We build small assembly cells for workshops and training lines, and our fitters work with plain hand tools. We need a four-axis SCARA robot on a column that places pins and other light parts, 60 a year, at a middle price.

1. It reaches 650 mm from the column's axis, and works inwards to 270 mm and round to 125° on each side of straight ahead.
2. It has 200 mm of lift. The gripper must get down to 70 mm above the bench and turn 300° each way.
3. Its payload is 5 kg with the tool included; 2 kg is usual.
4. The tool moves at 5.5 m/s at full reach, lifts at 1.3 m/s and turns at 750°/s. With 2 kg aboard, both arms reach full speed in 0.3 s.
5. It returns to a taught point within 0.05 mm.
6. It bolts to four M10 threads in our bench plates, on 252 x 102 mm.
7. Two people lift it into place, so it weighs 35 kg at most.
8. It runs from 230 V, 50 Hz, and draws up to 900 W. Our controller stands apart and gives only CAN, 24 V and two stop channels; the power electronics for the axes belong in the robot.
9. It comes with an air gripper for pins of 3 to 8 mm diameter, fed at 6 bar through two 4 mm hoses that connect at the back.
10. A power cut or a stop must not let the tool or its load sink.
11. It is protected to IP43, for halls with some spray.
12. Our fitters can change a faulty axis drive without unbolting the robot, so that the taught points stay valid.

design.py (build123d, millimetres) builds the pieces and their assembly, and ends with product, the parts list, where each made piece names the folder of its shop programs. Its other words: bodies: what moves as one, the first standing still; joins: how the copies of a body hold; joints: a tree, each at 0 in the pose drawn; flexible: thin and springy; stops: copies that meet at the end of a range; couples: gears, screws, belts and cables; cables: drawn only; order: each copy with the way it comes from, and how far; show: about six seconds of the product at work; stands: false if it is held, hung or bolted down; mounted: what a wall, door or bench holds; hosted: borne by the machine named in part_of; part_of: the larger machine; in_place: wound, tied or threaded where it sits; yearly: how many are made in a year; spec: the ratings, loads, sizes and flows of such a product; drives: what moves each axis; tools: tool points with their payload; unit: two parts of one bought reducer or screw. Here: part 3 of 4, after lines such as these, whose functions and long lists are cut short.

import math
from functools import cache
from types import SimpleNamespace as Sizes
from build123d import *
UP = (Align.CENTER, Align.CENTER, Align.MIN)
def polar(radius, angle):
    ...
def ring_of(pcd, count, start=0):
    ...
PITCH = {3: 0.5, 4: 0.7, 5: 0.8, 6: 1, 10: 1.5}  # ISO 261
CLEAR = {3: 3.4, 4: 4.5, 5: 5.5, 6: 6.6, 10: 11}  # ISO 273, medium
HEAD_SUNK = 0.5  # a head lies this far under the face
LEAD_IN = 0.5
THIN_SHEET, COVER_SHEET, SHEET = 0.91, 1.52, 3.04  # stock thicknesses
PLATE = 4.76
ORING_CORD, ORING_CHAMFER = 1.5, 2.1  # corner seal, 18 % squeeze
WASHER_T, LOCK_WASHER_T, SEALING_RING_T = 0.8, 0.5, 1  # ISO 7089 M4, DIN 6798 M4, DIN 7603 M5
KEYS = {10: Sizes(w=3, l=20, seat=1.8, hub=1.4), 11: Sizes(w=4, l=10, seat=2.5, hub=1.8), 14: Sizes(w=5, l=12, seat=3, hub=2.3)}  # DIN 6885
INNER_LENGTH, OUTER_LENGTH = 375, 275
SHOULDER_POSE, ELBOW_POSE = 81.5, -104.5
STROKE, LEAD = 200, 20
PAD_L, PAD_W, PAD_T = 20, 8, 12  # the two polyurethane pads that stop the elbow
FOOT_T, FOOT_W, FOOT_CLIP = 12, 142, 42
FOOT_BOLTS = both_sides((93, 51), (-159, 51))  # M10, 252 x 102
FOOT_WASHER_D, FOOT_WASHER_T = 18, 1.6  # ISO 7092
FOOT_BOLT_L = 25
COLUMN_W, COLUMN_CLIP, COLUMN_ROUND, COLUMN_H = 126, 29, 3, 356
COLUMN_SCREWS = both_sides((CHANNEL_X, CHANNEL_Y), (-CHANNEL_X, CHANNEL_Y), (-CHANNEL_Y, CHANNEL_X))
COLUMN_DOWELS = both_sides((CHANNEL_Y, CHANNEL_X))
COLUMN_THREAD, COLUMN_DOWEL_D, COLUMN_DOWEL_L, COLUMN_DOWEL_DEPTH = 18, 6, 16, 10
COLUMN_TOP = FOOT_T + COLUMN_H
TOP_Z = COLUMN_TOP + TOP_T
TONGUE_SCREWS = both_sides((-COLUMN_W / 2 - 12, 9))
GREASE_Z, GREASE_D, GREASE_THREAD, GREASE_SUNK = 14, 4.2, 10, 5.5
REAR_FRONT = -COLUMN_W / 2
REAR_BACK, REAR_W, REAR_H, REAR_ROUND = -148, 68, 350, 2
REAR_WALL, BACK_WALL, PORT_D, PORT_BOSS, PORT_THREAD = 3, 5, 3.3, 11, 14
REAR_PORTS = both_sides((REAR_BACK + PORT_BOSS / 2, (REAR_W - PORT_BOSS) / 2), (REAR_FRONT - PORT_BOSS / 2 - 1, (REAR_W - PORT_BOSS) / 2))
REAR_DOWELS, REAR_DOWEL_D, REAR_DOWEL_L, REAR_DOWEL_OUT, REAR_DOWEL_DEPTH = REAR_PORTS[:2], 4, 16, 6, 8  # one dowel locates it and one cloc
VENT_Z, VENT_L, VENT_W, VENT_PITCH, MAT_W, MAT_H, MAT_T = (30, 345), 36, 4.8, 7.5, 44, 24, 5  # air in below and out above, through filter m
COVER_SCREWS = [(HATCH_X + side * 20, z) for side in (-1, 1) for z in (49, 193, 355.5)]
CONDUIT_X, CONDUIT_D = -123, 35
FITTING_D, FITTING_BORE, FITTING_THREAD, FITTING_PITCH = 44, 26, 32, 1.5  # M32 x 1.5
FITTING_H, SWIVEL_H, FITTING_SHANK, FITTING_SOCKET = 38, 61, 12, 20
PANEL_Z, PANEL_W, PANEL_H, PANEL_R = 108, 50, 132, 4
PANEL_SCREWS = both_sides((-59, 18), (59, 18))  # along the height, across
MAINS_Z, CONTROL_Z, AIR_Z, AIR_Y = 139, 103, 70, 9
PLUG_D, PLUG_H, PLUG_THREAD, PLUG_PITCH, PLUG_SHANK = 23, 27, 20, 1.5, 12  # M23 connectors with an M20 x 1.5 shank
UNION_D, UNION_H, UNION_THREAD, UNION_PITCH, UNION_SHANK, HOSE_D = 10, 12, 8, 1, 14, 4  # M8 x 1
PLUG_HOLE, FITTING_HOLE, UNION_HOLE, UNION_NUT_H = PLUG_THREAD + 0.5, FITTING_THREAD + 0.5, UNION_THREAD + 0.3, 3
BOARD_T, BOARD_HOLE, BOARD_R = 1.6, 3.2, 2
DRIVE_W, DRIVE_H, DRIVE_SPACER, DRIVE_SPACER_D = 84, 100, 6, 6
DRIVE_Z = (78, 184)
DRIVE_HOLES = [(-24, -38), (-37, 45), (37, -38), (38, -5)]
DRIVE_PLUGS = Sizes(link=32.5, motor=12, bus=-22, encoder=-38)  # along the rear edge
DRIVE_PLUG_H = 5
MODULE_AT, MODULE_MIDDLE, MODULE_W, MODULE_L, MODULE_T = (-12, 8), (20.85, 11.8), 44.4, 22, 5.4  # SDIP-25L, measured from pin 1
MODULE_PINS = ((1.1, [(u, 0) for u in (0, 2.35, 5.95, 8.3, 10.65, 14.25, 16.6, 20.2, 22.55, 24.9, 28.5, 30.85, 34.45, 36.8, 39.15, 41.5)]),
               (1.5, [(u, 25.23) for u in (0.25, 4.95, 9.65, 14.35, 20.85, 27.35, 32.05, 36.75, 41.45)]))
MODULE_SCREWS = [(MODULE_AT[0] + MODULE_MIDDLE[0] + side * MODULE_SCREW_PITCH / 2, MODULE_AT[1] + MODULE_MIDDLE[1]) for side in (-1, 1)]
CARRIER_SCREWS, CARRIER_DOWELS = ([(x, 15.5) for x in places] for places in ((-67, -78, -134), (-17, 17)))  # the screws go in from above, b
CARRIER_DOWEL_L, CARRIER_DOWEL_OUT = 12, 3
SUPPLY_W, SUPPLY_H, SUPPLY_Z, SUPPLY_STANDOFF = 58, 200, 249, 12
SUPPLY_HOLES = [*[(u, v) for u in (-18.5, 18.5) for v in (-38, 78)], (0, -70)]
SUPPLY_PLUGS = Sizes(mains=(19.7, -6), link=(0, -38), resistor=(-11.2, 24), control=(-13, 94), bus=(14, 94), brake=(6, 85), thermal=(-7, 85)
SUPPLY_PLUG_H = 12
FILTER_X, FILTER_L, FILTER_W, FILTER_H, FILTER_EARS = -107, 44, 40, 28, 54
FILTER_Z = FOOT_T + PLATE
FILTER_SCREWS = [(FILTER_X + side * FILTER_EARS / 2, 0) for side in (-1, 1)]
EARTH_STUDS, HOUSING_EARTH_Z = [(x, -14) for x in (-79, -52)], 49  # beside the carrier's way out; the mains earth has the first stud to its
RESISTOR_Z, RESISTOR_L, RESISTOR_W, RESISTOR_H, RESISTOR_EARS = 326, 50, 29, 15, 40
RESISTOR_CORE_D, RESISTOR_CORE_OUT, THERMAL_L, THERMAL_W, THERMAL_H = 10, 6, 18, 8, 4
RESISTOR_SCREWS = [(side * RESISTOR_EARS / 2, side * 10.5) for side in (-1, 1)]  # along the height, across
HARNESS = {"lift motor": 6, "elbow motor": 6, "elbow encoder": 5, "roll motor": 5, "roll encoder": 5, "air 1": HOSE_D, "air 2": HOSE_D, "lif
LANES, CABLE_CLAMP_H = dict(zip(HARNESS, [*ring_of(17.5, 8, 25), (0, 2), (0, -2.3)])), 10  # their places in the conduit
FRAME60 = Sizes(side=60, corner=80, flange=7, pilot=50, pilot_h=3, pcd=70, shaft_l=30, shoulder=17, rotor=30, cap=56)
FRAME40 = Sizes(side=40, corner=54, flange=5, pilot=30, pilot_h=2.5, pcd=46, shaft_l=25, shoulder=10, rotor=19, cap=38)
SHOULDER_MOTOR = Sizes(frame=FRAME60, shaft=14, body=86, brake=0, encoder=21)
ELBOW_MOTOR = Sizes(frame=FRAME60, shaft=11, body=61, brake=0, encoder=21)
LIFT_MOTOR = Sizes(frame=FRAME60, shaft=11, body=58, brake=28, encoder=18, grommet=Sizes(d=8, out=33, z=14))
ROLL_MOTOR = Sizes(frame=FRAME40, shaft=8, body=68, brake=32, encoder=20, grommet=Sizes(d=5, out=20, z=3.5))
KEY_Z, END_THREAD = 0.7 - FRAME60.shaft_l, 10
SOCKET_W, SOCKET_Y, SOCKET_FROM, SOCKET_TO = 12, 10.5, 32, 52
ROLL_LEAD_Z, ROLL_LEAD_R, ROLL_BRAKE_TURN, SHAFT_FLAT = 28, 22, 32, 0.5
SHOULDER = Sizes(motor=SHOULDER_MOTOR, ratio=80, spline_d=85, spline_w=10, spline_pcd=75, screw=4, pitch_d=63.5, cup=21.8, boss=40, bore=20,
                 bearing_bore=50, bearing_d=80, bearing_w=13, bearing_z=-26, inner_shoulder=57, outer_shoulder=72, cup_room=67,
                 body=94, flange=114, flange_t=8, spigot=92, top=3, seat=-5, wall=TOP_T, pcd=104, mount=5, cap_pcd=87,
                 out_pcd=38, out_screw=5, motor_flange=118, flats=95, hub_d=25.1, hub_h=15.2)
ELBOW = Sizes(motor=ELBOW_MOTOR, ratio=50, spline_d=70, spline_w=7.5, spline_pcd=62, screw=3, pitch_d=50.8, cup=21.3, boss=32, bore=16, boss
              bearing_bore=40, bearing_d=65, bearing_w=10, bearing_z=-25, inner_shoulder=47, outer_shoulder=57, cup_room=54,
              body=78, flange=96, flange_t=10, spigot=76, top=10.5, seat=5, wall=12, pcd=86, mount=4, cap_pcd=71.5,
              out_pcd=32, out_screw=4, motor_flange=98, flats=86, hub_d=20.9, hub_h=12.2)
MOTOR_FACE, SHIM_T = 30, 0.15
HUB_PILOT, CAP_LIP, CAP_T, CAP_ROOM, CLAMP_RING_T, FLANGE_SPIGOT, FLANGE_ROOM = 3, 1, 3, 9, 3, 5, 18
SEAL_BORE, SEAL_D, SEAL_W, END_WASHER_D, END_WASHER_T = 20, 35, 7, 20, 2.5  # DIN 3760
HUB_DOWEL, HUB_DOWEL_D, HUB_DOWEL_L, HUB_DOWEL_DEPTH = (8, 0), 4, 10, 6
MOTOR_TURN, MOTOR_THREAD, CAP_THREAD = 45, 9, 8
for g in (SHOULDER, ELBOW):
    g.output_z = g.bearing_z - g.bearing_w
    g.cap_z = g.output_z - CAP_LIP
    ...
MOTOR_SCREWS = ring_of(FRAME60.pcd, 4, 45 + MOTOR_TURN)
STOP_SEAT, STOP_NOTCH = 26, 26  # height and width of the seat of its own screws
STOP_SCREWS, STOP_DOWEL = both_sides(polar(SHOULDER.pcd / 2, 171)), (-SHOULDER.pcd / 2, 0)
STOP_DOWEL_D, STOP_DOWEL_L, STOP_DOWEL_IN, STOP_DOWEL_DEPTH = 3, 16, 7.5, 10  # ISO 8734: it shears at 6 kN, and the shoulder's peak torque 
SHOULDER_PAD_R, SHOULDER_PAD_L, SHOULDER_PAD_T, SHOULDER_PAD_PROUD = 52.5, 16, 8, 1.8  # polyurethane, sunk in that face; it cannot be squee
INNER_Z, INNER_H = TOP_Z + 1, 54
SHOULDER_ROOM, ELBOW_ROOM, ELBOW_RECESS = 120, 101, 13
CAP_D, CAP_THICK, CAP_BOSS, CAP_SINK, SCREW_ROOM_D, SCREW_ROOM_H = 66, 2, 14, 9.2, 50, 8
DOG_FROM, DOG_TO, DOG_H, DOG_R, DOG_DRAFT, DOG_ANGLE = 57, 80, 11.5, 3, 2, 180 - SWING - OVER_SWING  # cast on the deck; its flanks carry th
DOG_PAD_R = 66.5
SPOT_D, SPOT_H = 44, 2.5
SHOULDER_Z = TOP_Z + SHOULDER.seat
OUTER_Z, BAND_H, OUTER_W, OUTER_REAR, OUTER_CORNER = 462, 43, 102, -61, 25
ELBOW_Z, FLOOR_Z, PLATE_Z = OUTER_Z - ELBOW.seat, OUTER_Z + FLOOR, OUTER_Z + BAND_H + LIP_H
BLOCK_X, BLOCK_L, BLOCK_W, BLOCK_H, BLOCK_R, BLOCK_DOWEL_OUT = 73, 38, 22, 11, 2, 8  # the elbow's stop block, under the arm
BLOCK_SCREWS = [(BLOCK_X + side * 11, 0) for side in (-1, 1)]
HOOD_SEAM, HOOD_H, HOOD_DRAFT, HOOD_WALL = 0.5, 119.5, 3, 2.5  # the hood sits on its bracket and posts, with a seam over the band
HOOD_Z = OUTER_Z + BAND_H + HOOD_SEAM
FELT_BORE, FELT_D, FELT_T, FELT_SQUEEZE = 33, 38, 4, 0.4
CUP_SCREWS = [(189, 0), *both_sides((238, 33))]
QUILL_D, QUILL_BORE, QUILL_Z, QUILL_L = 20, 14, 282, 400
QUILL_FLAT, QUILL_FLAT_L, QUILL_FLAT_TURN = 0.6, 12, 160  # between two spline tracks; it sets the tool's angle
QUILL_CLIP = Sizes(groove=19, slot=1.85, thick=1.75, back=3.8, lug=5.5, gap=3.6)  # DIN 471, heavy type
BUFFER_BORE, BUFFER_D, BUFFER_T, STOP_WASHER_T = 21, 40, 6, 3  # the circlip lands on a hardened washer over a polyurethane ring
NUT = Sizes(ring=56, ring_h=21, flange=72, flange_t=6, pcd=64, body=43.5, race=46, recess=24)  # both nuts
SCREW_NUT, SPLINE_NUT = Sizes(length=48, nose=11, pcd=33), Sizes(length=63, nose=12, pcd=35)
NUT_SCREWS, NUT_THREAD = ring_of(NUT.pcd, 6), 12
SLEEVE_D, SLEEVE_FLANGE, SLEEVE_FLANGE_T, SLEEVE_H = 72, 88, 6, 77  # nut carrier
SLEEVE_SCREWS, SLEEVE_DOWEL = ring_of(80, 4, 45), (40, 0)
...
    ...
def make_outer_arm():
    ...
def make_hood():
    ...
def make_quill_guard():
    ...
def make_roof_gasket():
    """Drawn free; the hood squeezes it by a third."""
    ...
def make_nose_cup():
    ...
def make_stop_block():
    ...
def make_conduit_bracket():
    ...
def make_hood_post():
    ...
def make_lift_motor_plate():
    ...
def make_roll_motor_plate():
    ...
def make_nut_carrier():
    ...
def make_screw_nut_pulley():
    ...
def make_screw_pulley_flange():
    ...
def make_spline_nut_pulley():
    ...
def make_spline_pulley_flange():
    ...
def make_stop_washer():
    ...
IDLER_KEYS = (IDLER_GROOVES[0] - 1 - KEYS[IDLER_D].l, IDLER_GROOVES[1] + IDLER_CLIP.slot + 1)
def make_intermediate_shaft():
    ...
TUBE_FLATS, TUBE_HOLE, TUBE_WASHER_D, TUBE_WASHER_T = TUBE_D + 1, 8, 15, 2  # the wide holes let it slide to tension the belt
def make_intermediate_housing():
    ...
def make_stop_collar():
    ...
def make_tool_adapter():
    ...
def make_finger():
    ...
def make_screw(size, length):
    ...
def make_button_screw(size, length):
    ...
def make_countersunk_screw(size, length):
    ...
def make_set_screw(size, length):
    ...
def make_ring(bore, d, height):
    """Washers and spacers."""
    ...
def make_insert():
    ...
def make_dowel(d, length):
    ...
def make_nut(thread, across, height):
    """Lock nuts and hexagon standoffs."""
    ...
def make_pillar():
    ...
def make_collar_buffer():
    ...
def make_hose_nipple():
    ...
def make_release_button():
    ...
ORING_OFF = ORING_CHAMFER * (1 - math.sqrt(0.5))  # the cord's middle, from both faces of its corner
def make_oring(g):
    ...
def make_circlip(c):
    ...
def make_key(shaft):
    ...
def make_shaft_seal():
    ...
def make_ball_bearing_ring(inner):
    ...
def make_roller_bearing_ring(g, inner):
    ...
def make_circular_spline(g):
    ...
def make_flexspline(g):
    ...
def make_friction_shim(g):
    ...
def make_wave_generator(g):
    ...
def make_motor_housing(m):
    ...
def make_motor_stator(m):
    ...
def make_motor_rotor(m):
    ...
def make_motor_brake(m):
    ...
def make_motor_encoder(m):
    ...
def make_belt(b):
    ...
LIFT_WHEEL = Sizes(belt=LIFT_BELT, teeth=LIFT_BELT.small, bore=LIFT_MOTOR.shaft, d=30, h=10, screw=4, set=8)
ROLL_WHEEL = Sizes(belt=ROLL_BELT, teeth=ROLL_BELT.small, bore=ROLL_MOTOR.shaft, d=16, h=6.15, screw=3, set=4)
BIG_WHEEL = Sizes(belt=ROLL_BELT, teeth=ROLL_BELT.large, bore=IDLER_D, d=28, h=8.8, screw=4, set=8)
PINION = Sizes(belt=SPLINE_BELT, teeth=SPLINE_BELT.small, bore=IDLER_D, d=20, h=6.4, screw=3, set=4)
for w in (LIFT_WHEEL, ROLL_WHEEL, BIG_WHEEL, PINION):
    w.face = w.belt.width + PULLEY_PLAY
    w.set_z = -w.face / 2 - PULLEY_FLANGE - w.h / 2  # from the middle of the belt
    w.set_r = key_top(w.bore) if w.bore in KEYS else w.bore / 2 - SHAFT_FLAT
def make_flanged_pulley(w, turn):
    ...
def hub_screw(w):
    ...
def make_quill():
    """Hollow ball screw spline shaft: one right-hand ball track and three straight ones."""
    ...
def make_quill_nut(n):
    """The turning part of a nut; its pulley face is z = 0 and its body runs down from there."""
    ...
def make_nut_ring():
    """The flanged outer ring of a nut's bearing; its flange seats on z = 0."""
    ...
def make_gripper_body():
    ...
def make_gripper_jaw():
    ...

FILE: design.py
def make_conduit_fitting(height):
    grip = height - FITTING_SOCKET
    with BuildPart() as fitting:
        revolve(half_section((FITTING_BORE, -FITTING_SHANK, 1), (FITTING_THREAD, -FITTING_SHANK, 1), (FITTING_THREAD, 0), (FITTING_D - 2, 0), (FITTING_D - 2, grip - 6), (FITTING_D, grip - 5),
                             (FITTING_D, height, 2), (CONDUIT_D + 0.5, height), (CONDUIT_D + 0.5, grip), (FITTING_BORE, grip)), Axis.Z)
        with Locations((0, 0, height - 11)):  # windows of the locking claws
            with PolarLocations(FITTING_D / 2, 4, 45):
                Box(3, 9, 8, mode=Mode.SUBTRACT)
    return fitting.part


def make_cable_clamp():
    """Drawn free; the fitting's bore squeezes it onto the cables."""
    with BuildPart() as insert:
        revolve(half_section((0, 0), (FITTING_BORE + 1, 0, 1), (FITTING_BORE + 1, CABLE_CLAMP_H, 1), (0, CABLE_CLAMP_H)), Axis.Z)
        for name, d in HARNESS.items():
            with on(CABLE_CLAMP_H, [LANES[name]]):
                sink(d, CABLE_CLAMP_H)
    return insert.part


def make_filter_mat():
    with BuildPart() as mat:
        Box(MAT_H, MAT_W, MAT_T, align=UP)
    return mat.part


def make_panel_connector():
    with BuildPart() as connector:
        revolve(half_section((0, -PLUG_SHANK), (PLUG_THREAD, -PLUG_SHANK, LEAD_IN), (PLUG_THREAD, 0), (PLUG_D + 4, 0), (PLUG_D + 4, 4, LEAD_IN), (PLUG_D - 2, 4), (PLUG_D - 2, PLUG_H - 10), (PLUG_D, PLUG_H - 10),
                             (PLUG_D, PLUG_H, LEAD_IN), (PLUG_D - 4, PLUG_H), (PLUG_D - 4, 12), (0, 12)), Axis.Z)
        with on(12, ring_of(11, 6)):
            Cylinder(1, 10, align=UP)
        with Locations((PLUG_D / 2 - 2.4, 0, 12)):  # key
            Box(1.6, 2, PLUG_H - 12, align=UP)
    return connector.part


def make_air_union():
    with BuildPart() as union:
        add(make_nut(HOSE_D, UNION_D, UNION_H - 4))
        revolve(half_section((HOSE_D, -UNION_SHANK), (UNION_THREAD, -UNION_SHANK, LEAD_IN), (UNION_THREAD, UNION_H - 1.5), (UNION_D - 1, UNION_H - 1.5), (UNION_D - 1, UNION_H), (HOSE_D, UNION_H)), Axis.Z)
    return union.part


def make_mains_filter():
    with BuildPart() as can:
        Box(FILTER_L, FILTER_W, FILTER_H, align=UP)
        fillet(can.edges().filter_by(Axis.Z), 3)
        Box(FILTER_EARS + 9, 14, 1, align=UP)
        with on(1, [(x - FILTER_X, y) for x, y in FILTER_SCREWS]):
            sink(CLEAR[4], 1)
        with on(FILTER_H, [(-12, 0), (12, 0)]):
            Box(8, 22, 6, align=UP)
    return can.part


def make_braking_resistor():
    core = make_resistor_core()
    with BuildPart() as resistor:
        Box(RESISTOR_L, RESISTOR_W, 2, align=UP)
        Box(RESISTOR_L, 14, RESISTOR_H, align=UP)
        with on(2, RESISTOR_SCREWS):
            sink(CLEAR[3], 2)
        add(core, mode=Mode.SUBTRACT)
    return resistor.part


def make_resistor_core():
    """The potted winding; both leads leave its lower end."""
    with BuildPart() as core:
        with Locations((-RESISTOR_CORE_OUT / 2, 0, RESISTOR_H / 2)):
            Cylinder(RESISTOR_CORE_D / 2, RESISTOR_L + RESISTOR_CORE_OUT, rotation=(0, 90, 0))
    return core.part


def make_thermal_switch():
    with BuildPart() as switch:
        with Locations((0, 0, RESISTOR_H)):
            Box(THERMAL_L, THERMAL_W, THERMAL_H, align=UP)
    return switch.part


def make_ring_terminal():
    with BuildPart() as terminal:
        add(make_ring(4.3, 8, WASHER_T))
        with Locations((-8, 0, 0)):
            Box(10, 4, WASHER_T, align=UP)
        with Locations((-11, 0, 0)):
            Box(4, 4, 9, align=UP)
    return terminal.part


def make_power_module():
    with BuildPart() as module:
        with on(-DRIVE_SPACER, [MODULE_MIDDLE]):
            Box(MODULE_W, MODULE_L, MODULE_T, align=UP)
        for d, pins in MODULE_PINS:
            with on(-DRIVE_SPACER / 2, [(u, (v + MODULE_MIDDLE[1]) / 2) for u, v in pins]):
                Box(d, abs(pins[0][1] - MODULE_MIDDLE[1]) + d, 0.5, align=UP)
            with on(-DRIVE_SPACER / 2, pins):
                Cylinder(d / 2 - 0.05, DRIVE_SPACER / 2 + BOARD_T + 1, align=UP)
        with on(0, [(u - MODULE_AT[0], v - MODULE_AT[1]) for u, v in MODULE_SCREWS]):
            sink(CLEAR[3], DRIVE_SPACER)
    return module.part


# ------------------------------------------------------------------ places
FLIP = Rot(180, 0, 0)
BASE = Pos(0, 0, FOOT_BOLT_L - FOOT_WASHER_T - FOOT_T)  # the top of the bench, into which the anchor bolts reach
ARM1 = BASE * Rot(0, 0, SHOULDER_POSE)
ARM2 = ARM1 * Pos(INNER_LENGTH, 0) * Rot(0, 0, ELBOW_POSE)
GEAR1, OUTPUT1 = BASE * Pos(0, 0, SHOULDER_Z) * FLIP, ARM1 * Pos(0, 0, SHOULDER_Z) * FLIP
GEAR2, OUTPUT2 = ARM2 * Pos(0, 0, ELBOW_Z), ARM1 * Pos(INNER_LENGTH, 0, ELBOW_Z)
MOTOR1, MOTOR2 = (gear * Pos(0, 0, MOTOR_FACE) * Rot(0, 0, 180 + MOTOR_TURN) for gear in (GEAR1, GEAR2))
MOTOR3 = ARM2 * Pos(LIFT_X, 0, PLATE_Z + PLATE) * Rot(0, 0, 90)
MOTOR4 = ARM2 * Pos(ROLL_X, 0, ROLL_PLATE_Z) * FLIP
LIFT_BRAKE, ROLL_BRAKE = MOTOR3 * Pos(0, 0, LIFT_MOTOR.body) * Rot(0, 0, 180), MOTOR4 * Pos(0, 0, ROLL_MOTOR.body) * Rot(0, 0, ROLL_BRAKE_TURN)
NOSE = ARM2 * Pos(OUTER_LENGTH, 0)
SCREW_RING, SPLINE_RING = NOSE * Pos(0, 0, SLEEVE_TOP), NOSE * Pos(0, 0, SLEEVE_TOP - SLEEVE_H) * FLIP
SCREW_FACE = NOSE * Pos(0, 0, SCREW_NUT_TOP) * Rot(0, 0, LIFT_BELT.large_turn)
QUILL = NOSE * Rot(0, 0, TOOL_TURN + (SPLINE_BELT.large_turn - TOOL_TURN) % (360 / SPLINE_BELT.large))
IDLER_TURN = 90 + ROLL_BELT.large_turn % (360 / ROLL_BELT.large)  # its set screws face the side
IDLER = ARM2 * Pos(IDLER_X, 0) * Rot(0, 0, IDLER_TURN)
LIFT_PULLEY = ARM2 * Pos(LIFT_X, 0, LIFT_BELT.z) * Rot(0, 0, 90)
ROLL_PULLEY = ARM2 * Pos(ROLL_X, 0, ROLL_BELT.z)
BIG_PULLEY, IDLER_PULLEY = IDLER * Pos(0, 0, ROLL_BELT.z), IDLER * Pos(0, 0, SPLINE_BELT.z) * FLIP
JAWS = [QUILL * Pos(0, 0, ADAPTER_Z - GRIPPER_H) * Rot(0, 0, 120 * k) for k in range(3)]
BOARD_OFF = PLATE / 2 + DRIVE_SPACER
DRIVES = [BASE * Location((0, side * BOARD_OFF, z), (-90 * side, 0, 0)) for z in reversed(DRIVE_Z) for side in (1, -1)]  # shoulder, elbow, lift, roll
SUPPLY = BASE * Plane((REAR_BACK + BACK_WALL + SUPPLY_STANDOFF, 0, SUPPLY_Z), x_dir=(0, 1, 0), z_dir=(1, 0, 0)).location
PANEL = BASE * Plane((REAR_BACK, 0, PANEL_Z), x_dir=(0, 0, 1), z_dir=(-1, 0, 0)).location
COVER = BASE * Plane((0, REAR_W / 2, 0), x_dir=(0, 0, 1), z_dir=(0, 1, 0)).location
BUTTON = ARM2 * Pos(*BUTTON_AT, BRACKET_TOP)
RESISTOR = BASE * Plane((REAR_FRONT, 0, RESISTOR_Z), x_dir=(0, 0, 1), z_dir=(-1, 0, 0)).location
ELBOW_AT = Vector(*polar(INNER_LENGTH, SHOULDER_POSE))
ARCH_SPAN = (ELBOW_AT - Vector(CONDUIT_X, 0)).length
ARCH_TURN = math.degrees(math.atan2(ELBOW_AT.Y, ELBOW_AT.X - CONDUIT_X))
ARCH = BASE * Pos(CONDUIT_X, 0) * Rot(0, 0, ARCH_TURN)
SIDEWAYS, ACROSS = Rot(0, 90, 0), Rot(-90, 0, 0)
LUGS = [BASE * Pos(*EARTH_STUDS[0], FOOT_T) * Rot(0, 0, 180), BASE * Pos(*EARTH_STUDS[1], FOOT_T) * Rot(0, 0, 20), BASE * Pos(*EARTH_STUDS[1], FOOT_T + WASHER_T) * Rot(0, 0, -20),
        ARM2 * Pos(*ARM_EARTH, PLATE_Z), BASE * Pos(REAR_BACK + BACK_WALL, 0, HOUSING_EARTH_Z) * SIDEWAYS * Rot(0, 0, 45)]  # mains, to the arm, to the housing, arm, housing
STUDS = [LUGS[k] * Pos(0, 0, WASHER_T) for k in (0, 2, 3, 4)]
STOP_Z = TOP_Z + SHOULDER.flange_t
SHOULDER_PADS = [BASE * Pos(0, 0, STOP_Z) * land.offset(SHOULDER_PAD_R - PAD_W / 2).location for land in LANDS]
PADS = [ARM1 * Pos(INNER_LENGTH, 0, INNER_Z + INNER_H + DOG_H) * Rot(0, 0, 180 + side * DOG_ANGLE) * Pos(DOG_PAD_R, -side * DOG_INSET) * Rot(side * DOG_DRAFT, 0, 0) * Pos(0, side * PAD_T / 2, -PAD_W)
        for side in (-1, 1)]
TOOL_FLAT = QUILL * Rot(0, 0, QUILL_FLAT_TURN)


def placed(frame, z, points, piece, flip=False):
    return [frame * Location((x, y, z), (180 * flip, 0, 0)) * piece for x, y in points]


def point(frame, x=0, y=0, z=0):
    return [round(v, 3) for v in (frame * Pos(x, y, z)).position]


def way(frame, x, y, z):
    return [round(v, 5) for v in ((frame * Pos(x, y, z)).position - frame.position).normalized()]


if __name__ == "__main__":
    seal, end_washer, lug, union_nut = make_shaft_seal(), make_end_washer(), make_ring_terminal(), make_nut(UNION_THREAD, UNION_D, UNION_NUT_H)
    washer, union, connector, nut_ring = make_ring(4.3, 9, WASHER_T), make_air_union(), make_panel_connector(), make_nut_ring()
    drive_board, module, jaw, finger, post = make_drive_board(), make_power_module(), make_gripper_jaw(), make_finger(), make_hood_post()

    shoulder_ring, elbow_ring, pad, shaft_clip = make_oring(SHOULDER), make_oring(ELBOW), make_stop_pad(), make_circlip(IDLER_CLIP)
    S, E, plates = SHOULDER, ELBOW, ((PLATE_Z, LIFT_PLATE_SCREWS), (ROLL_PLATE_Z, ROLL_PLATE_SCREWS))
    assembly = Compound(children=[
        BASE * make_foot_plate(),  # Foot plate-1
        *placed(BASE, FOOT_T, FOOT_BOLTS, make_ring(10.5, FOOT_WASHER_D, FOOT_WASHER_T)),  # Foot washer
        *placed(BASE, FOOT_T + FOOT_WASHER_T, FOOT_BOLTS, make_screw(10, FOOT_BOLT_L)),  # Foot bolt
        BASE * Pos(0, 0, FOOT_T) * make_column(),  # Column-1
        *placed(BASE, FOOT_T - COLUMN_DOWEL_L / 2, COLUMN_DOWELS, make_dowel(COLUMN_DOWEL_D, COLUMN_DOWEL_L)),  # Column dowel
        *placed(BASE, COLUMN_TOP - COLUMN_DOWEL_L / 2, COLUMN_DOWELS, make_dowel(COLUMN_DOWEL_D, COLUMN_DOWEL_L)),  # Column dowel
        *placed(BASE, 6 + HEAD_SUNK, COLUMN_SCREWS, make_screw(6, 20), flip=True),  # Column foot screw
        BASE * Pos(0, 0, COLUMN_TOP) * make_top_plate(),  # Top plate-1
        *placed(BASE, TOP_Z - 6 - HEAD_SUNK, COLUMN_SCREWS, make_screw(6, 30)),  # Top plate screw
        BASE * Pos(COLUMN_W / 2 - GREASE_SUNK, 0, COLUMN_TOP + GREASE_Z) * SIDEWAYS * make_ring(5.2, 9, SEALING_RING_T),  # Sealing ring-1
        BASE * Pos(COLUMN_W / 2 - GREASE_SUNK + SEALING_RING_T, 0, COLUMN_TOP + GREASE_Z) * SIDEWAYS * make_screw(5, 8),  # Grease port screw-1
        BASE * Pos(0, 0, FOOT_T) * make_rear_housing(),  # Rear housing-1
        *placed(BASE, FOOT_T + REAR_DOWEL_OUT - REAR_DOWEL_L, REAR_DOWELS, make_dowel(REAR_DOWEL_D, REAR_DOWEL_L)),  # Housing dowel
        *[BASE * Pos(REAR_BACK + BACK_WALL, 0, z) * SIDEWAYS * make_filter_mat() for z in VENT_Z],  # Filter mat
        COVER * make_service_cover(),  # Service cover-1
        *placed(COVER, COVER_SHEET, [(z, x) for x, z in COVER_SCREWS], make_button_screw(3, 5)),  # Cover screw
        BASE * Pos(0, 0, FOOT_T + REAR_H) * make_rear_lid(),  # Rear lid-1
        *placed(BASE, TOP_Z - 4 - HEAD_SUNK, REAR_PORTS, make_screw(4, 35)),  # Lid screw
        *placed(BASE, TOP_Z - 4 - HEAD_SUNK, TONGUE_SCREWS, make_screw(4, 16)),  # Tongue screw
        BASE * Pos(CONDUIT_X, 0, TOP_Z) * make_conduit_fitting(FITTING_H),  # Conduit fitting-1
        ARCH * Pos(0, 0, TOP_Z) * Rot(0, 180, 0) * make_cable_clamp(),  # Cable clamp-1
        PANEL * make_connector_panel(),  # Connector panel-1
        *placed(PANEL, SHEET, PANEL_SCREWS, make_button_screw(4, 8)),  # Panel screw
        *placed(PANEL, SHEET, PANEL_PLUGS[:1], connector),  # Mains connector
        *placed(PANEL, SHEET, PANEL_PLUGS[1:], connector),  # Control connector
        *placed(PANEL, -4, PANEL_PLUGS, make_nut(PLUG_THREAD, 24, 4)),  # Connector nut
        *placed(PANEL, SHEET, PANEL_UNIONS, union),  # Air union
        *placed(PANEL, -UNION_NUT_H, PANEL_UNIONS, union_nut),  # Union nut
        BASE * Pos(FILTER_X, 0, FILTER_Z) * make_mains_filter(),  # Mains filter-1
        *placed(BASE, FILTER_Z + 1, FILTER_SCREWS, make_screw(4, 5)),  # Filter screw
        *[place * lug for place in LUGS],  # Earth terminal
        *[place * make_ring(4.3, 8, LOCK_WASHER_T) for place in STUDS],  # Lock washer
        *[place * Pos(0, 0, LOCK_WASHER_T) * make_screw(4, 10) for place in STUDS[:3]],  # Earth screw
        STUDS[3] * Pos(0, 0, LOCK_WASHER_T) * make_screw(4, 6),  # Housing earth screw-1
        RESISTOR * make_braking_resistor(),  # Braking resistor-1
        RESISTOR * make_resistor_core(),  # Resistor core-1
        RESISTOR * make_thermal_switch(),  # Thermal switch-1
        *placed(RESISTOR, 2, RESISTOR_SCREWS, make_screw(3, 8)),  # Resistor screw
        SUPPLY * make_supply_board(),  # Supply board-1
        *placed(SUPPLY, -SUPPLY_STANDOFF, SUPPLY_HOLES, make_nut(3, 5.5, SUPPLY_STANDOFF)),  # Standoff
        *placed(SUPPLY, -SUPPLY_STANDOFF - BACK_WALL, SUPPLY_HOLES, make_button_screw(3, 10), flip=True),  # Standoff screw
        *placed(SUPPLY, BOARD_T, SUPPLY_HOLES, make_screw(3, 6)),  # Supply board screw
        BASE * Pos(0, 0, FOOT_T) * make_drive_carrier(),  # Drive carrier-1
        *placed(BASE, FOOT_T + CARRIER_DOWEL_OUT - CARRIER_DOWEL_L, CARRIER_DOWELS, make_dowel(REAR_DOWEL_D, CARRIER_DOWEL_L)),  # Carrier dowel
        *placed(BASE, FOOT_T + PLATE, CARRIER_SCREWS, make_screw(4, 12)),  # Drive carrier screw
        *[place * drive_board for place in DRIVES],  # Drive board
        *[place * Pos(*MODULE_AT) * module for place in DRIVES],  # Power module
        *[copy for place in DRIVES for copy in placed(place, -DRIVE_SPACER, DRIVE_HOLES, make_ring(BOARD_HOLE, DRIVE_SPACER_D, DRIVE_SPACER))],  # Board spacer
        *[copy for place in DRIVES for copy in placed(place, BOARD_T, DRIVE_HOLES, make_screw(3, 12))],  # Drive board screw
        *[copy for place in DRIVES for copy in placed(place, MODULE_T - DRIVE_SPACER, MODULE_SCREWS, make_screw(3, 10))],  # Module screw

        GEAR1 * make_shoulder_gear_housing(),  # Shoulder gear housing-1
        *placed(GEAR1, S.seat - S.flange_t, S.mount_screws, make_screw(5, 18), flip=True),  # Shoulder housing screw
        *[GEAR1 * Pos(0, 0, z) * shoulder_ring for z in (S.seat + ORING_OFF, S.flange_z - ORING_OFF)],  # Shoulder O-ring
        GEAR1 * make_circular_spline(S),  # Shoulder circular spline-1
        *placed(GEAR1, S.spline_w, S.spline_screws, make_screw(4, 18)),  # Shoulder spline screw
        GEAR1 * Pos(0, 0, S.output_z) * make_roller_bearing_ring(S, False),  # Shoulder bearing outer ring-1
        OUTPUT1 * Pos(0, 0, S.output_z) * make_roller_bearing_ring(S, True),  # Shoulder bearing inner ring-1
        GEAR1 * Pos(0, 0, S.cap_z) * make_shoulder_bearing_cap(),  # Shoulder bearing cap-1
        *placed(GEAR1, S.cap_z - CAP_T, S.cap_screws, make_button_screw(3, 10), flip=True),  # Shoulder cap screw
        OUTPUT1 * make_shoulder_output_hub(),  # Shoulder output hub-1
        OUTPUT1 * Pos(0, 0, S.hub_seat) * make_friction_shim(S),  # Shoulder friction shim-1
        OUTPUT1 * make_flexspline(S),  # Shoulder flexspline-1
        OUTPUT1 * Pos(0, 0, S.boss_top) * make_shoulder_clamp_ring(),  # Shoulder clamp ring-1
        *placed(OUTPUT1, S.boss_top + CLAMP_RING_T, S.cup_screws, make_screw(5, 18)),  # Shoulder flexspline screw
        GEAR1 * make_shoulder_motor_flange(),  # Shoulder motor flange-1
        *placed(GEAR1, MOTOR_FACE, S.flange_screws, make_screw(5, 20)),  # Shoulder flange screw
        MOTOR1 * make_motor_housing(SHOULDER_MOTOR),  # Shoulder motor housing-1
        MOTOR1 * make_motor_stator(SHOULDER_MOTOR),  # Shoulder motor stator-1
        MOTOR1 * make_motor_rotor(SHOULDER_MOTOR),  # Shoulder motor rotor-1
        MOTOR1 * Pos(0, 0, SHOULDER_MOTOR.body) * make_motor_encoder(SHOULDER_MOTOR),  # Shoulder encoder-1
        MOTOR1 * Pos(0, 0, -MOTOR_FACE) * make_wave_generator(S),  # Shoulder wave generator-1

        GEAR2 * make_elbow_gear_housing(),  # Elbow gear housing-1
        *placed(GEAR2, E.seat - E.flange_t, E.mount_screws, make_screw(4, 20), flip=True),  # Elbow housing screw
        *[GEAR2 * Pos(0, 0, z) * elbow_ring for z in (E.seat + ORING_OFF, E.flange_z - ORING_OFF)],  # Elbow O-ring
        GEAR2 * make_circular_spline(E),  # Elbow circular spline-1
        *placed(GEAR2, E.spline_w, E.spline_screws, make_screw(3, 14)),  # Elbow spline screw
        GEAR2 * Pos(0, 0, E.output_z) * make_roller_bearing_ring(E, False),  # Elbow bearing outer ring-1
        OUTPUT2 * Pos(0, 0, E.output_z) * make_roller_bearing_ring(E, True),  # Elbow bearing inner ring-1
        GEAR2 * Pos(0, 0, E.cap_z) * make_elbow_bearing_cap(),  # Elbow bearing cap-1
        *placed(GEAR2, E.cap_z - CAP_T, E.cap_screws, make_button_screw(3, 10), flip=True),  # Elbow cap screw
        OUTPUT2 * make_elbow_output_hub(),  # Elbow output hub-1
        OUTPUT2 * Pos(0, 0, E.hub_seat) * make_friction_shim(E),  # Elbow friction shim-1
        OUTPUT2 * make_flexspline(E),  # Elbow flexspline-1
        OUTPUT2 * Pos(0, 0, E.boss_top) * make_elbow_clamp_ring(),  # Elbow clamp ring-1
        *placed(OUTPUT2, E.boss_top + CLAMP_RING_T, E.cup_screws, make_screw(3, 14)),  # Elbow flexspline screw
        GEAR2 * make_elbow_motor_flange(),  # Elbow motor flange-1
        *placed(GEAR2, MOTOR_FACE, E.flange_screws, make_screw(4, 20)),  # Elbow flange screw
        MOTOR2 * make_motor_housing(ELBOW_MOTOR),  # Elbow motor housing-1
        MOTOR2 * make_motor_stator(ELBOW_MOTOR),  # Elbow motor stator-1
        MOTOR2 * make_motor_rotor(ELBOW_MOTOR),  # Elbow motor rotor-1
        MOTOR2 * Pos(0, 0, ELBOW_MOTOR.body) * make_motor_encoder(ELBOW_MOTOR),  # Elbow encoder-1
        MOTOR2 * Pos(0, 0, -MOTOR_FACE) * make_wave_generator(E),  # Elbow wave generator-1

        *[copy for gear in (GEAR1, GEAR2) for copy in placed(gear, MOTOR_FACE + FRAME60.flange, MOTOR_SCREWS, make_screw(4, 14))],  # Motor screw
        *[gear * Pos(0, 0, SEAL_TOP - SEAL_W) * seal for gear in (GEAR1, GEAR2)],  # Shaft seal
        GEAR1 * Pos(0, 0, S.hub_h) * make_shoulder_seal_sleeve(),  # Shoulder seal sleeve-1
        GEAR2 * Pos(0, 0, E.hub_h) * make_elbow_seal_sleeve(),  # Elbow seal sleeve-1
        *[gear * FLIP * end_washer for gear in (GEAR1, GEAR2)],  # End washer
        *[gear * FLIP * Pos(0, 0, END_WASHER_T) * make_screw(4, 10) for gear in (GEAR1, GEAR2)],  # End screw
        MOTOR1 * key_seat(SHOULDER_MOTOR.shaft, KEY_Z).location * make_key(SHOULDER_MOTOR.shaft),  # Shoulder key-1
        *[motor * key_seat(m.shaft, KEY_Z).location * make_key(m.shaft) for motor, m in ((MOTOR2, ELBOW_MOTOR), (MOTOR3, LIFT_MOTOR))],  # Key
        *[output * Pos(*HUB_DOWEL, g.hub_face - HUB_DOWEL_L / 2) * make_dowel(HUB_DOWEL_D, HUB_DOWEL_L) for output, g in ((OUTPUT1, S), (OUTPUT2, E))],  # Hub dowel
        BASE * Pos(0, 0, STOP_Z) * make_shoulder_stop(),  # Shoulder stop-1
        *placed(BASE, STOP_Z + STOP_SEAT, STOP_SCREWS, make_screw(5, 45)),  # Shoulder stop screw
        *[place * make_dowel(STOP_DOWEL_D, STOP_DOWEL_L) for place in (BASE * Pos(*STOP_DOWEL, STOP_Z - STOP_DOWEL_IN), ARM2 * Pos(BLOCK_X, 0, OUTER_Z - BLOCK_DOWEL_OUT))],  # Stop dowel
        *[place * make_shoulder_pad() for place in SHOULDER_PADS],  # Shoulder pad
        *[place * pad for place in PADS],  # Stop pad

        ARM1 * Pos(0, 0, INNER_Z) * make_inner_arm(),  # Inner arm-1
        *placed(ARM1, INNER_Z + INNER_H - SCREW_ROOM_H, S.output_screws, make_screw(5, 18)),  # Shoulder output screw
        *placed(ARM1 * Pos(INNER_LENGTH, 0), INNER_Z + ELBOW_RECESS + SPOT_H, E.output_screws, make_screw(4, 16), flip=True),  # Elbow output screw
        ARM1 * Pos(0, 0, INNER_Z + INNER_H - CAP_THICK) * make_shoulder_cap(),  # Shoulder cap-1
        ARM1 * Pos(0, 0, INNER_Z + INNER_H - 0.12) * make_countersunk_screw(4, 16),  # Cap screw-1

        ARM2 * Pos(0, 0, OUTER_Z) * make_outer_arm(),  # Outer arm-1
        ARM2 * Pos(0, 0, OUTER_Z - BLOCK_H) * make_stop_block(),  # Stop block-1
        *placed(ARM2, OUTER_Z - BLOCK_H + 6 + HEAD_SUNK, BLOCK_SCREWS, make_screw(6, 16), flip=True),  # Stop block screw
        NOSE * Pos(0, 0, SLEEVE_TOP) * make_nut_carrier(),  # Nut carrier-1
        *placed(NOSE, SLEEVE_TOP, SLEEVE_SCREWS, make_screw(4, 16)),  # Nut carrier screw
        *placed(NOSE, SLEEVE_TOP - 16, [SLEEVE_DOWEL], make_dowel(HUB_DOWEL_D, 16)),  # Nut carrier dowel
        SCREW_RING * nut_ring,  # Screw nut ring-1
        SPLINE_RING * nut_ring,  # Spline nut ring-1
        *placed(SCREW_RING, NUT.flange_t, NUT_SCREWS, make_screw(4, 14)),  # Nut ring screw
        *placed(SPLINE_RING, NUT.flange_t, NUT_SCREWS, make_button_screw(4, 16)),  # Spline ring screw
        SCREW_FACE * make_quill_nut(SCREW_NUT),  # Screw nut-1
        SCREW_FACE * make_screw_pulley_flange(),  # Screw pulley flange-1
        SCREW_FACE * Pos(0, 0, THIN_SHEET) * make_screw_nut_pulley(),  # Screw nut pulley-1
        *placed(SCREW_FACE, THIN_SHEET + SCREW_PULLEY_H - 4 - HEAD_SUNK, ring_of(SCREW_NUT.pcd, 6), make_screw(4, 14)),  # Screw pulley screw
        NOSE * Pos(0, 0, STOP_WASHER_Z - BUFFER_T) * make_ring(BUFFER_BORE, BUFFER_D, BUFFER_T),  # Quill buffer-1
        NOSE * Pos(0, 0, STOP_WASHER_Z) * make_stop_washer(),  # Stop washer-1
        QUILL * Pos(0, 0, SPLINE_NUT_BOTTOM) * FLIP * make_quill_nut(SPLINE_NUT),  # Spline nut-1
        QUILL * Pos(0, 0, SPLINE_PULLEY_Z) * make_spline_nut_pulley(),  # Spline nut pulley-1
        QUILL * Pos(0, 0, SPLINE_PULLEY_Z) * make_spline_pulley_flange(),  # Spline pulley flange-1
        *placed(QUILL, DISH_Z + DISH_SUNK, ring_of(SPLINE_NUT.pcd, 6), make_button_screw(4, 12), flip=True),  # Spline pulley screw
        ARM2 * Pos(IDLER_X, 0, TUBE_Z) * make_intermediate_housing(),  # Intermediate housing-1
        *placed(ARM2, FLOOR_Z + TUBE_EAR_T, TUBE_SCREWS, make_ring(5.3, TUBE_WASHER_D, TUBE_WASHER_T)),  # Thick washer
        *placed(ARM2, FLOOR_Z + TUBE_EAR_T + TUBE_WASHER_T, TUBE_SCREWS, make_screw(5, 20)),  # Intermediate housing screw
        *[IDLER * Pos(0, 0, z) * make_ball_bearing_ring(False) for z in (TUBE_Z, TUBE_Z + TUBE_H - IDLER_BEARING_W)],  # Ball bearing outer ring
        *[IDLER * Pos(0, 0, z) * make_ball_bearing_ring(True) for z in (TUBE_Z, TUBE_Z + TUBE_H - IDLER_BEARING_W)],  # Ball bearing inner ring
        IDLER * Pos(0, 0, IDLER_Z) * make_intermediate_shaft(),  # Intermediate shaft-1
        IDLER * Pos(0, 0, IDLER_Z) * key_seat(IDLER_D, IDLER_KEYS[0]).location * make_key(IDLER_D),  # Pinion key-1
        IDLER * Pos(0, 0, IDLER_Z) * key_seat(IDLER_D, IDLER_KEYS[1]).location * make_key(IDLER_D),  # Pulley key-1
        *[IDLER * Pos(0, 0, z) * shaft_clip for z in (TUBE_Z - IDLER_CLIP.thick, TUBE_Z + TUBE_H)],  # Shaft circlip
        BIG_PULLEY * make_flanged_pulley(BIG_WHEEL, 0),  # Intermediate pulley-1
        BIG_PULLEY * hub_screw(BIG_WHEEL),  # Intermediate set screw-1
        IDLER_PULLEY * make_flanged_pulley(PINION, IDLER_TURN - SPLINE_BELT.small_turn),  # Intermediate pinion-1
        IDLER_PULLEY * hub_screw(PINION),  # Pinion set screw-1
        ROLL_PULLEY * make_flanged_pulley(ROLL_WHEEL, ROLL_BELT.small_turn),  # Roll motor pulley-1
        ROLL_PULLEY * hub_screw(ROLL_WHEEL),  # Roll set screw-1
        LIFT_PULLEY * make_flanged_pulley(LIFT_WHEEL, LIFT_BELT.small_turn - 90),  # Lift motor pulley-1
        LIFT_PULLEY * hub_screw(LIFT_WHEEL),  # Lift set screw-1
        ARM2 * Pos(LIFT_X, 0, LIFT_BELT.z - LIFT_BELT.width / 2) * make_belt(LIFT_BELT),  # Lift belt-1
        ARM2 * Pos(ROLL_X, 0, ROLL_BELT.z - ROLL_BELT.width / 2) * make_belt(ROLL_BELT),  # Roll belt-1
        ARM2 * Pos(IDLER_X, 0, SPLINE_BELT.z - SPLINE_BELT.width / 2) * make_belt(SPLINE_BELT),  # Spline belt-1
        ARM2 * Pos(LIFT_X, 0, PLATE_Z) * make_lift_motor_plate(),  # Lift motor plate-1
        *placed(ARM2, PLATE_Z, ROLL_PLATE_SCREWS, make_pillar()),  # Pillar
        ARM2 * Pos(ROLL_X, 0, ROLL_PLATE_Z) * make_roll_motor_plate(),  # Roll motor plate-1
        *[copy for z, points in plates for copy in placed(ARM2, z + PLATE, points, washer)],  # Washer
        *[copy for z, points in plates for copy in placed(ARM2, z + PLATE + WASHER_T, points, make_screw(4, 14))],  # Motor plate screw
        MOTOR3 * make_motor_housing(LIFT_MOTOR),  # Lift motor housing-1
        MOTOR3 * make_motor_stator(LIFT_MOTOR),  # Lift motor stator-1
        MOTOR3 * make_motor_rotor(LIFT_MOTOR),  # Lift motor rotor-1
        LIFT_BRAKE * make_motor_brake(LIFT_MOTOR),  # Lift brake-1
        MOTOR3 * Pos(0, 0, LIFT_MOTOR.body + LIFT_MOTOR.brake) * make_motor_encoder(LIFT_MOTOR),  # Lift encoder-1
        *placed(MOTOR3, FRAME60.flange, ring_of(FRAME60.pcd, 4, 45), make_screw(4, 12)),  # Lift motor screw
        MOTOR4 * make_motor_housing(ROLL_MOTOR),  # Roll motor housing-1
        MOTOR4 * make_motor_stator(ROLL_MOTOR),  # Roll motor stator-1
        MOTOR4 * make_motor_rotor(ROLL_MOTOR),  # Roll motor rotor-1
        ROLL_BRAKE * make_motor_brake(ROLL_MOTOR),  # Roll brake-1
        MOTOR4 * Pos(0, 0, ROLL_MOTOR.body + ROLL_MOTOR.brake) * make_motor_encoder(ROLL_MOTOR),  # Roll encoder-1
        *placed(MOTOR4, FRAME40.flange, ring_of(FRAME40.pcd, 4, 45), make_screw(4, 10)),  # Roll motor screw
        ARM2 * Pos(ROLL_X, 0, OUTER_Z + 0.5) * make_ring(FOAM_BORE, FOAM_D, FOAM_H),  # Foam ring-1
        ARM2 * Pos(0, 0, FLOOR_Z) * make_conduit_bracket(),  # Conduit bracket-1
        *placed(ARM2, FLOOR_Z + SHEET, BRACKET_SCREWS, make_screw(4, 14)),  # Bracket screw
        ARM2 * Pos(0, 0, BRACKET_TOP) * make_conduit_fitting(SWIVEL_H),  # Conduit swivel-1
        ARCH * Pos(ARCH_SPAN, 0, BRACKET_TOP - CABLE_CLAMP_H) * make_cable_clamp(),  # Cable clamp-2
        ARM2 * Pos(0, 0, BRACKET_TOP - SHEET - 5) * make_nut(FITTING_THREAD, 36, 5),  # Swivel nut-1
        *placed(ARM2, BRACKET_TOP, UNIONS, union),  # Air union
        *placed(ARM2, BRACKET_TOP - SHEET - UNION_NUT_H, UNIONS, union_nut),  # Union nut
        BUTTON * make_release_button(),  # Brake release button-1
        BUTTON * Pos(0, 0, -SHEET - BUTTON_NUT_H) * make_nut(BUTTON_D, BUTTON_HEAD, BUTTON_NUT_H),  # Button nut-1
        ARM2 * Pos(0, 0, BRACKET_TOP) * make_roof_gasket(),  # Roof gasket-1
        *placed(ARM2, BRACKET_TOP, BRACKET_HOOD_SCREWS, make_ring(3.2, SPACER_D, GASKET_GAP)),  # Hood spacer
        *placed(ARM2, FLOOR_Z, POSTS, post),  # Hood post
        ARM2 * Pos(0, 0, HOOD_Z) * make_hood(),  # Hood-1
        NOSE * Pos(0, 0, HOOD_Z) * make_quill_guard(),  # Quill guard-1
        NOSE * Pos(0, 0, GUARD_Z - FELT_T) * make_ring(FELT_BORE, FELT_D, FELT_T),  # Felt ring-1
        *placed(ARM2, HOOD_Z + HOOD_H, BRACKET_HOOD_SCREWS + POSTS, make_ring(3.2, 9, WASHER_T)),  # Hood washer
        *placed(ARM2, HOOD_Z + HOOD_H + WASHER_T, BRACKET_HOOD_SCREWS + POSTS, make_button_screw(3, 8)),  # Hood screw
        ARM2 * Pos(0, 0, OUTER_Z) * make_nose_cup(),  # Nose cup-1
        *placed(ARM2, OUTER_Z, CUP_SCREWS, make_insert()),  # Cup insert
        *placed(ARM2, FLOOR_Z, CUP_SCREWS, make_screw(4, 18)),  # Cup screw

        QUILL * Pos(0, 0, QUILL_Z) * make_quill(),  # Quill-1
        QUILL * Pos(0, 0, CLIP_Z) * Rot(0, 0, 80) * make_circlip(QUILL_CLIP),  # Quill circlip-1
        QUILL * Pos(0, 0, COLLAR_Z) * make_stop_collar(),  # Stop collar-1
        QUILL * Pos(0, 0, COLLAR_Z + COLLAR_H) * make_collar_buffer(),  # Collar buffer-1
        QUILL * Pos(0, 0, ADAPTER_Z) * make_tool_adapter(),  # Tool adapter-1

        TOOL_FLAT * Pos(QUILL_D / 2 - QUILL_FLAT + TOOL_SET_L, 0, ADAPTER_Z + TOOL_SET_Z) * SIDEWAYS * make_set_screw(5, TOOL_SET_L),  # Tool set screw-1
        *[QUILL * Pos(r, CLAMP_SEAT, z) * ACROSS * make_screw(4, 16) for r, z in ((COLLAR_SCREW_R, COLLAR_Z + COLLAR_H / 2), (ADAPTER_SCREW_R, COLLAR_Z - CLAMP_H / 2))],  # Clamp screw
        QUILL * Pos(0, 0, ADAPTER_Z) * make_gripper_body(),  # Gripper body-1
        *placed(QUILL, ADAPTER_Z + GRIPPER_PILOT_H, GRIPPER_PORTS, make_hose_nipple()),  # Hose nipple
        *placed(QUILL, ADAPTER_Z + ADAPTER_T, GRIPPER_SCREWS, make_screw(3, 20)),  # Gripper screw
        *[place * jaw for place in JAWS],  # Gripper jaw
        *[place * finger for place in JAWS],  # Finger
        *[copy for place in JAWS for copy in placed(place, 3 + HEAD_SUNK - FINGER_T, JAW_SCREWS, make_screw(3, 14), flip=True)],  # Finger screw
    ])


# ------------------------------------------------------------------ product
def made(name, material, finish, **more):
    return {name: {"folder": name.lower().replace(" ", "_"), "material": material, "finish": finish, **more}}


def bought(name, what, finish=None, material=None, grams=None, **more):
    return {name: {"bought": what, **{k: v for k, v in dict(finish=finish, material=material, grams=grams).items() if v}, **more}}


def threads(d, points, z0, z1, male=False, pitch=None):
    return [{"male": male, "d": d, "pitch": pitch or PITCH[d], "from": [x, y, z0], "to": [x, y, z1]} for x, y in points]


def servo(axis, m, what, housing, stator, rotor, brake=0):
    end, what = 0.3 - FRAME60.shaft_l, what + " self-powered multi-turn absolute encoder"
    return {**bought(f"{axis} motor housing", what, "black paint", "aluminium", housing), **bought(f"{axis} motor stator", what, "copper", "steel", stator),
            **bought(f"{axis} motor rotor", what, "bright steel", "steel", rotor, threads=threads(4, [(0, 0)], end, end + END_THREAD) if m.frame is FRAME60 else []),
            **bought(f"{axis} encoder", what, "black plastic", "PBT-GF30", 70 if m.frame is FRAME60 else 35),
            **(bought(f"{axis} brake", what, "black paint", "steel", brake) if m.brake else {})}


def gear_pieces(axis, g, what, grams, bearing, bearing_grams):
    return {**made(f"{axis} gear housing", "aluminium 7075-T6", "#3a3a3c anodised aluminium"), **made(f"{axis} output hub", "alloy steel 42CrMo4", "blackened steel"),
            **made(f"{axis} bearing cap", "steel C45", "blackened steel"), **made(f"{axis} clamp ring", "steel C45", "blackened steel"), **made(f"{axis} motor flange", ALUMINIUM, "aluminium"),
            **bought(f"{axis} circular spline", what, "grey steel", "cast iron", 0.5 * grams), **bought(f"{axis} flexspline", what, "bright steel", "alloy steel", 0.2 * grams),
            **bought(f"{axis} wave generator", what, "bright steel", "bearing steel", 0.3 * grams),
            **bought(f"{axis} bearing outer ring", bearing, "bright steel", "bearing steel", 0.55 * bearing_grams), **bought(f"{axis} bearing inner ring", bearing, "bright steel", "bearing steel", 0.45 * bearing_grams),
            **made(f"{axis} seal sleeve", "stainless steel 420", "ground steel"),
            **bought(f"{axis} friction shim", f"diamond-coated friction shim {g.bore} x {g.boss} x {SHIM_T}, 8 holes", "grey steel", "steel"),
            **bought(f"{axis} O-ring", f"ORING {g.spigot}x{ORING_CORD}", "black rubber", "rubber NBR")}


def patch(name):
    return " with thread lock patch" * (name in PATCHED)


def wheel(name, w, material, grams):
    what = f"timing pulley HTD {w.belt.form.pitch}M, {w.teeth} teeth, {w.belt.width} mm belt, bore {w.bore}" + ", keyway" * (w.bore in KEYS)
    return bought(name, what, material, material, grams, threads=[{"male": False, "d": w.screw, "pitch": PITCH[w.screw], "from": [w.set_r, 0, w.set_z], "to": [w.d / 2, 0, w.set_z]}])


def copies(name, last, first=1):
    return [f"{name}-{k}" for k in range(first, last + 1)]


def one(*names):
    return [name + "-1" for name in names]


def put(names, direction, travel=40):
    return {"put": [names] if isinstance(names, str) else names, "from": list(direction), "travel": travel}


def group(name, first, *steps):
    return {"group": name, "steps": [{"put": [first] if isinstance(first, str) else first}, *steps]}


ABOVE, BELOW, BEHIND, AHEAD = (0, 0, 1), (0, 0, -1), (-1, 0, 0), (1, 0, 0)


def motor_copies(axis):
    return one(f"{axis} motor housing", f"{axis} motor stator", f"{axis} motor rotor", f"{axis} encoder", *[f"{axis} brake"] * (axis in ("Lift", "Roll")))


def joint_steps(axis, k, gear, motor, key):
    """The gear and the motor with its wave generator, each built on the bench."""
    inward, outward = way(gear, 0, 0, 1), way(gear, 0, 0, -1)
    return [group(f"{axis} gear", f"{axis} gear housing-1", put(one(f"{axis} bearing outer ring", f"{axis} bearing inner ring"), outward), put(f"{axis} bearing cap-1", outward),
                  put(copies(f"{axis} cap screw", 8), outward), put(f"{axis} output hub-1", inward, 70), put(f"Hub dowel-{k}", outward),
                  put(f"{axis} friction shim-1", inward, 60), put(f"{axis} flexspline-1", inward, 60),
                  put(f"{axis} clamp ring-1", inward, 60), put(copies(f"{axis} flexspline screw", 8), inward, 60), put(f"{axis} circular spline-1", inward),
                  put(copies(f"{axis} spline screw", 12), inward), put(f"{axis} O-ring-1", inward)),
            group(f"{axis} servo", motor_copies(axis), put(f"{axis} seal sleeve-1", outward), put(key, way(motor, 1, 0, 0), 50)),
            group(f"{axis} motor", f"{axis} motor flange-1", put(f"Shaft seal-{k}", inward), put(f"@{axis} servo", inward, 50), put(copies("Motor screw", 4 * k, 4 * k - 3), inward, 120),
                  put(f"{axis} wave generator-1", outward), put(f"{axis} O-ring-2", outward), put(f"End washer-{k}", outward), put(f"End screw-{k}", outward))]


def drive_steps(k):
    side = way(DRIVES[k - 1], 0, 0, 1)
    return [group(f"drive {k}", f"Drive board-{k}", put(f"Power module-{k}", [-v for v in side])), put(copies("Board spacer", 4 * k, 4 * k - 3), side), put(f"@drive {k}", side),
            put(copies("Module screw", 2 * k, 2 * k - 1), side), put(copies("Drive board screw", 4 * k, 4 * k - 3), side)]


def bent(body, frame, d, *corners):
    """A cable's way through corners, each rounded to a little over three diameters."""
    corners, through = [Vector(*c) for c in corners], []
    for k, here in enumerate(corners):
        before, after = (here - corners[max(k - 1, 0)]), (corners[min(k + 1, len(corners) - 1)] - here)
        if before.length and after.length:
            back = slope(3.1 * d, before.get_angle(after) / 2)
            spots = [(here - before.normalized() * back, before), (here + after.normalized() * back, after)]
        else:
            spots = [(here, before + after)]
        through += [[body, point(frame, *spot), way(frame, *heading)] for spot, heading in spots]
    return [step for k, step in enumerate(through) if k == 0 or math.dist(step[1], through[k - 1][1]) > 1]


ARCH_POINTS = [("base", 0, TOP_Z + FITTING_H - 6, 90), ("base", -19, 600, 88), ("inner arm", 240, 810, 0), ("outer arm", ARCH_SPAN, BRACKET_TOP + SWIVEL_H - 6, -90)]  # along, height, heading


def arch(out=0, across=0):
    """The conduit's way; out and across give a lane in it."""
    return [[body, point(ARCH, s + polar(out, heading + 90)[0], across, z + polar(out, heading + 90)[1]), way(ARCH, polar(1, heading)[0], 0, polar(1, heading)[1])] for body, s, z, heading in ARCH_POINTS]


def cable(d, finish, through):
    return {"d": d, "finish": finish, "through": through}


def harness(name, finish, below, above, knee=336):
    """A cable from the base through the conduit into the hood."""
    d, (out, across) = HARNESS[name], LANES[name]
    x0, y0, _ = point(ARCH, -out, across)
    x1, y1, _ = point(ARM2.inverse() * ARCH, ARCH_SPAN + out, across)
    riser = below[-1]
    rise = bent("base", BASE, d, *below, (*riser[:2], knee), (x0, y0, 366), (x0, y0, TOP_Z - FITTING_SHANK))
    return cable(d, finish, rise + arch(out, across) + bent("outer arm", ARM2, d, (x1, y1, BRACKET_TOP), (x1, y1, above[0]), *above[1:]))


def drive_plug(k, name, x=-DRIVE_W / 2):
    return point(BASE.inverse() * DRIVES[k], x, getattr(DRIVE_PLUGS, name), BOARD_T + DRIVE_PLUG_H)


def supply_plug(name, x=None):
    plug = point(BASE.inverse() * SUPPLY, *getattr(SUPPLY_PLUGS, name), BOARD_T + SUPPLY_PLUG_H)
    return (x or plug[0], *plug[1:])


def from_drive(k, name, x):
    return [drive_plug(k, name), drive_plug(k, name, x)]


def socket(motor, side, frame=BASE, z=None):
    x, y, high = point(frame.inverse() * motor, FRAME60.side / 2 + SOCKET_W / 2, side * SOCKET_Y, SOCKET_TO)
    return x, y, z or high


def lug_end(k, frame=BASE, z=None):
    x, y, high = point(frame.inverse() * LUGS[k], -11, 0, 9)
    return x, y, z or high


def in_base(d, finish, *corners):
    return cable(d, finish, bent("base", BASE, d, *corners))


def button_tab(side, z=None):
    x, y, high = point(ARM2.inverse() * BUTTON, 0, side * 2.5, -BUTTON_DEPTH)
    return x, y, z or high


def brake_end(brake, m, out=0):
    return point(ARM2.inverse() * brake, 0, m.grommet.out + out, m.grommet.z)


def hose(side, apex):
    """From a union on the hood, over the top of the quill and down through it to the gripper."""
    x, y = UNIONS[0][0], side * AIR_Y
    bow = [((x, y, BRACKET_TOP + UNION_H), (0.1, 0, 1)), ((66, y, 702), (0.55, 0, 1)), (apex, (1, 0, 0)), ((252, side * 2, 729), (0.65, 0, -0.76))]
    port = GRIPPER_PORTS[side > 0]
    return cable(HOSE_D, "black plastic", [["outer arm", point(ARM2, *p), way(ARM2, *w)] for p, w in bow]
                 + [["quill", point(QUILL, *port, z), list(BELOW)] for z in (QUILL_Z + QUILL_L - 8, ADAPTER_Z + GRIPPER_PILOT_H + NIPPLE_H)])


POWER, SIGNAL, MAINS, EARTH, AIR = "orange plastic", "green plastic", "grey plastic", "yellow plastic", "blue plastic"
INSIDE = REAR_BACK - SHEET + PLUG_SHANK
RESISTOR_END = point(BASE.inverse() * RESISTOR, -RESISTOR_L / 2 - RESISTOR_CORE_OUT, 0, RESISTOR_H / 2)
THERMAL_END = point(BASE.inverse() * RESISTOR, 0, 0, RESISTOR_H + THERMAL_H)
ROLL_LEADS = ROLL_PLATE_Z - ROLL_LEAD_Z
ALUMINIUM, RED, BLACK = "aluminium 6061-T6", "#9c1c26 paint", "#1b1b1d anodised aluminium"
QUILL_UNIT = f"ball screw spline shaft {QUILL_D} x {LEAD}, hollow, {QUILL_L} long, with rotary ball screw nut"
SPLINE_UNIT = f"rotary ball spline nut {QUILL_D} with support bearing"
RESISTOR_UNIT = "aluminium-housed braking resistor 47 ohm 50 W with thermal switch, opens at 120 C"
GRIPPER_UNIT = f"three-jaw gripper {GRIPPER_D} with double-acting pneumatic cylinder, {JAW_STROKE} mm a jaw, 6 bar, 300 N"
SCREWS = {"Foot bolt": f"M10x{FOOT_BOLT_L}", "Column foot screw": "M6x20", "Top plate screw": "M6x30", "Module screw": "M3x10", "Housing earth screw": "M4x6", "Lid screw": "M4x35", "Tongue screw": "M4x16", "Filter screw": "M4x5",
          "Earth screw": "M4x10", "Resistor screw": "M3x8", "Supply board screw": "M3x6", "Drive carrier screw": "M4x12", "Drive board screw": "M3x12", "Shoulder housing screw": "M5x18",
          "Shoulder spline screw": "M4x18", "Shoulder flexspline screw": "M5x18", "Shoulder flange screw": "M5x20", "Elbow housing screw": "M4x20",
          "Elbow spline screw": "M3x14", "Elbow flexspline screw": "M3x14", "Elbow flange screw": "M4x20", "Motor screw": "M4x14", "End screw": "M4x10",
          "Shoulder stop screw": "M5x45", "Shoulder output screw": "M5x18", "Nut carrier screw": "M4x16", "Nut ring screw": "M4x14", "Screw pulley screw": "M4x14", "Stop block screw": "M6x16",
          "Intermediate housing screw": "M5x20", "Motor plate screw": "M4x14", "Lift motor screw": "M4x12", "Roll motor screw": "M4x10", "Bracket screw": "M4x14", "Cup screw": "M4x18",
          "Clamp screw": "M4x16", "Gripper screw": "M3x20", "Finger screw": "M3x14"}
BUTTON_SCREWS = {"Shoulder cap screw": "M3x10", "Elbow cap screw": "M3x10", "Spline ring screw": "M4x16", "Spline pulley screw": "M4x12"}
BRIGHT_SCREWS = {"Grease port screw": "ISO4762 M5x8", "Elbow output screw": "ISO4762 M4x16", "Panel screw": "ISO7380 M4x8", "Cover screw": "ISO7380 M3x5",
                 "Standoff screw": "ISO7380 M3x10", "Hood screw": "ISO7380 M3x8", "Cap screw": "ISO10642 M4x16", "Washer": "ISO7089 M4"}
PATCHED = ("Cover screw", "Filter screw", "Resistor screw", "End screw", "Stop block screw", "Bracket screw")  # they clamp less than their diameter, so they are bought with a locking patch, DIN 267-28
PINS = {"Column dowel": "ISO2338 6x16", "Hub dowel": "ISO2338 4x10", "Nut carrier dowel": "ISO2338 4x16", "Housing dowel": "ISO2338 4x16", "Carrier dowel": "ISO2338 4x12",
        "Intermediate set screw": "ISO4026 M4x8", "Roll set screw": "ISO4026 M3x4", "Pinion set screw": "ISO4026 M3x4", "Lift set screw": "ISO4026 M4x8", "Tool set screw": f"ISO4026 M5x{TOOL_SET_L}",
        "Cup insert": "INSERT M4x8", "Ball bearing outer ring": "BEARING 6000", "Ball bearing inner ring": "BEARING 6000"}

product = {
    "name": "Four-axis SCARA robot on a profile column, 650 mm reach",
    "yearly": 60,
    "pieces": {
        **made("Foot plate", "mild steel S235", "blackened steel"),
        **made("Column", "aluminium 6063-T6", "anodised aluminium"),
        **made("Top plate", ALUMINIUM, BLACK),
        **made("Rear housing", "aluminium 6063-T6", "#8c888c anodised aluminium"),
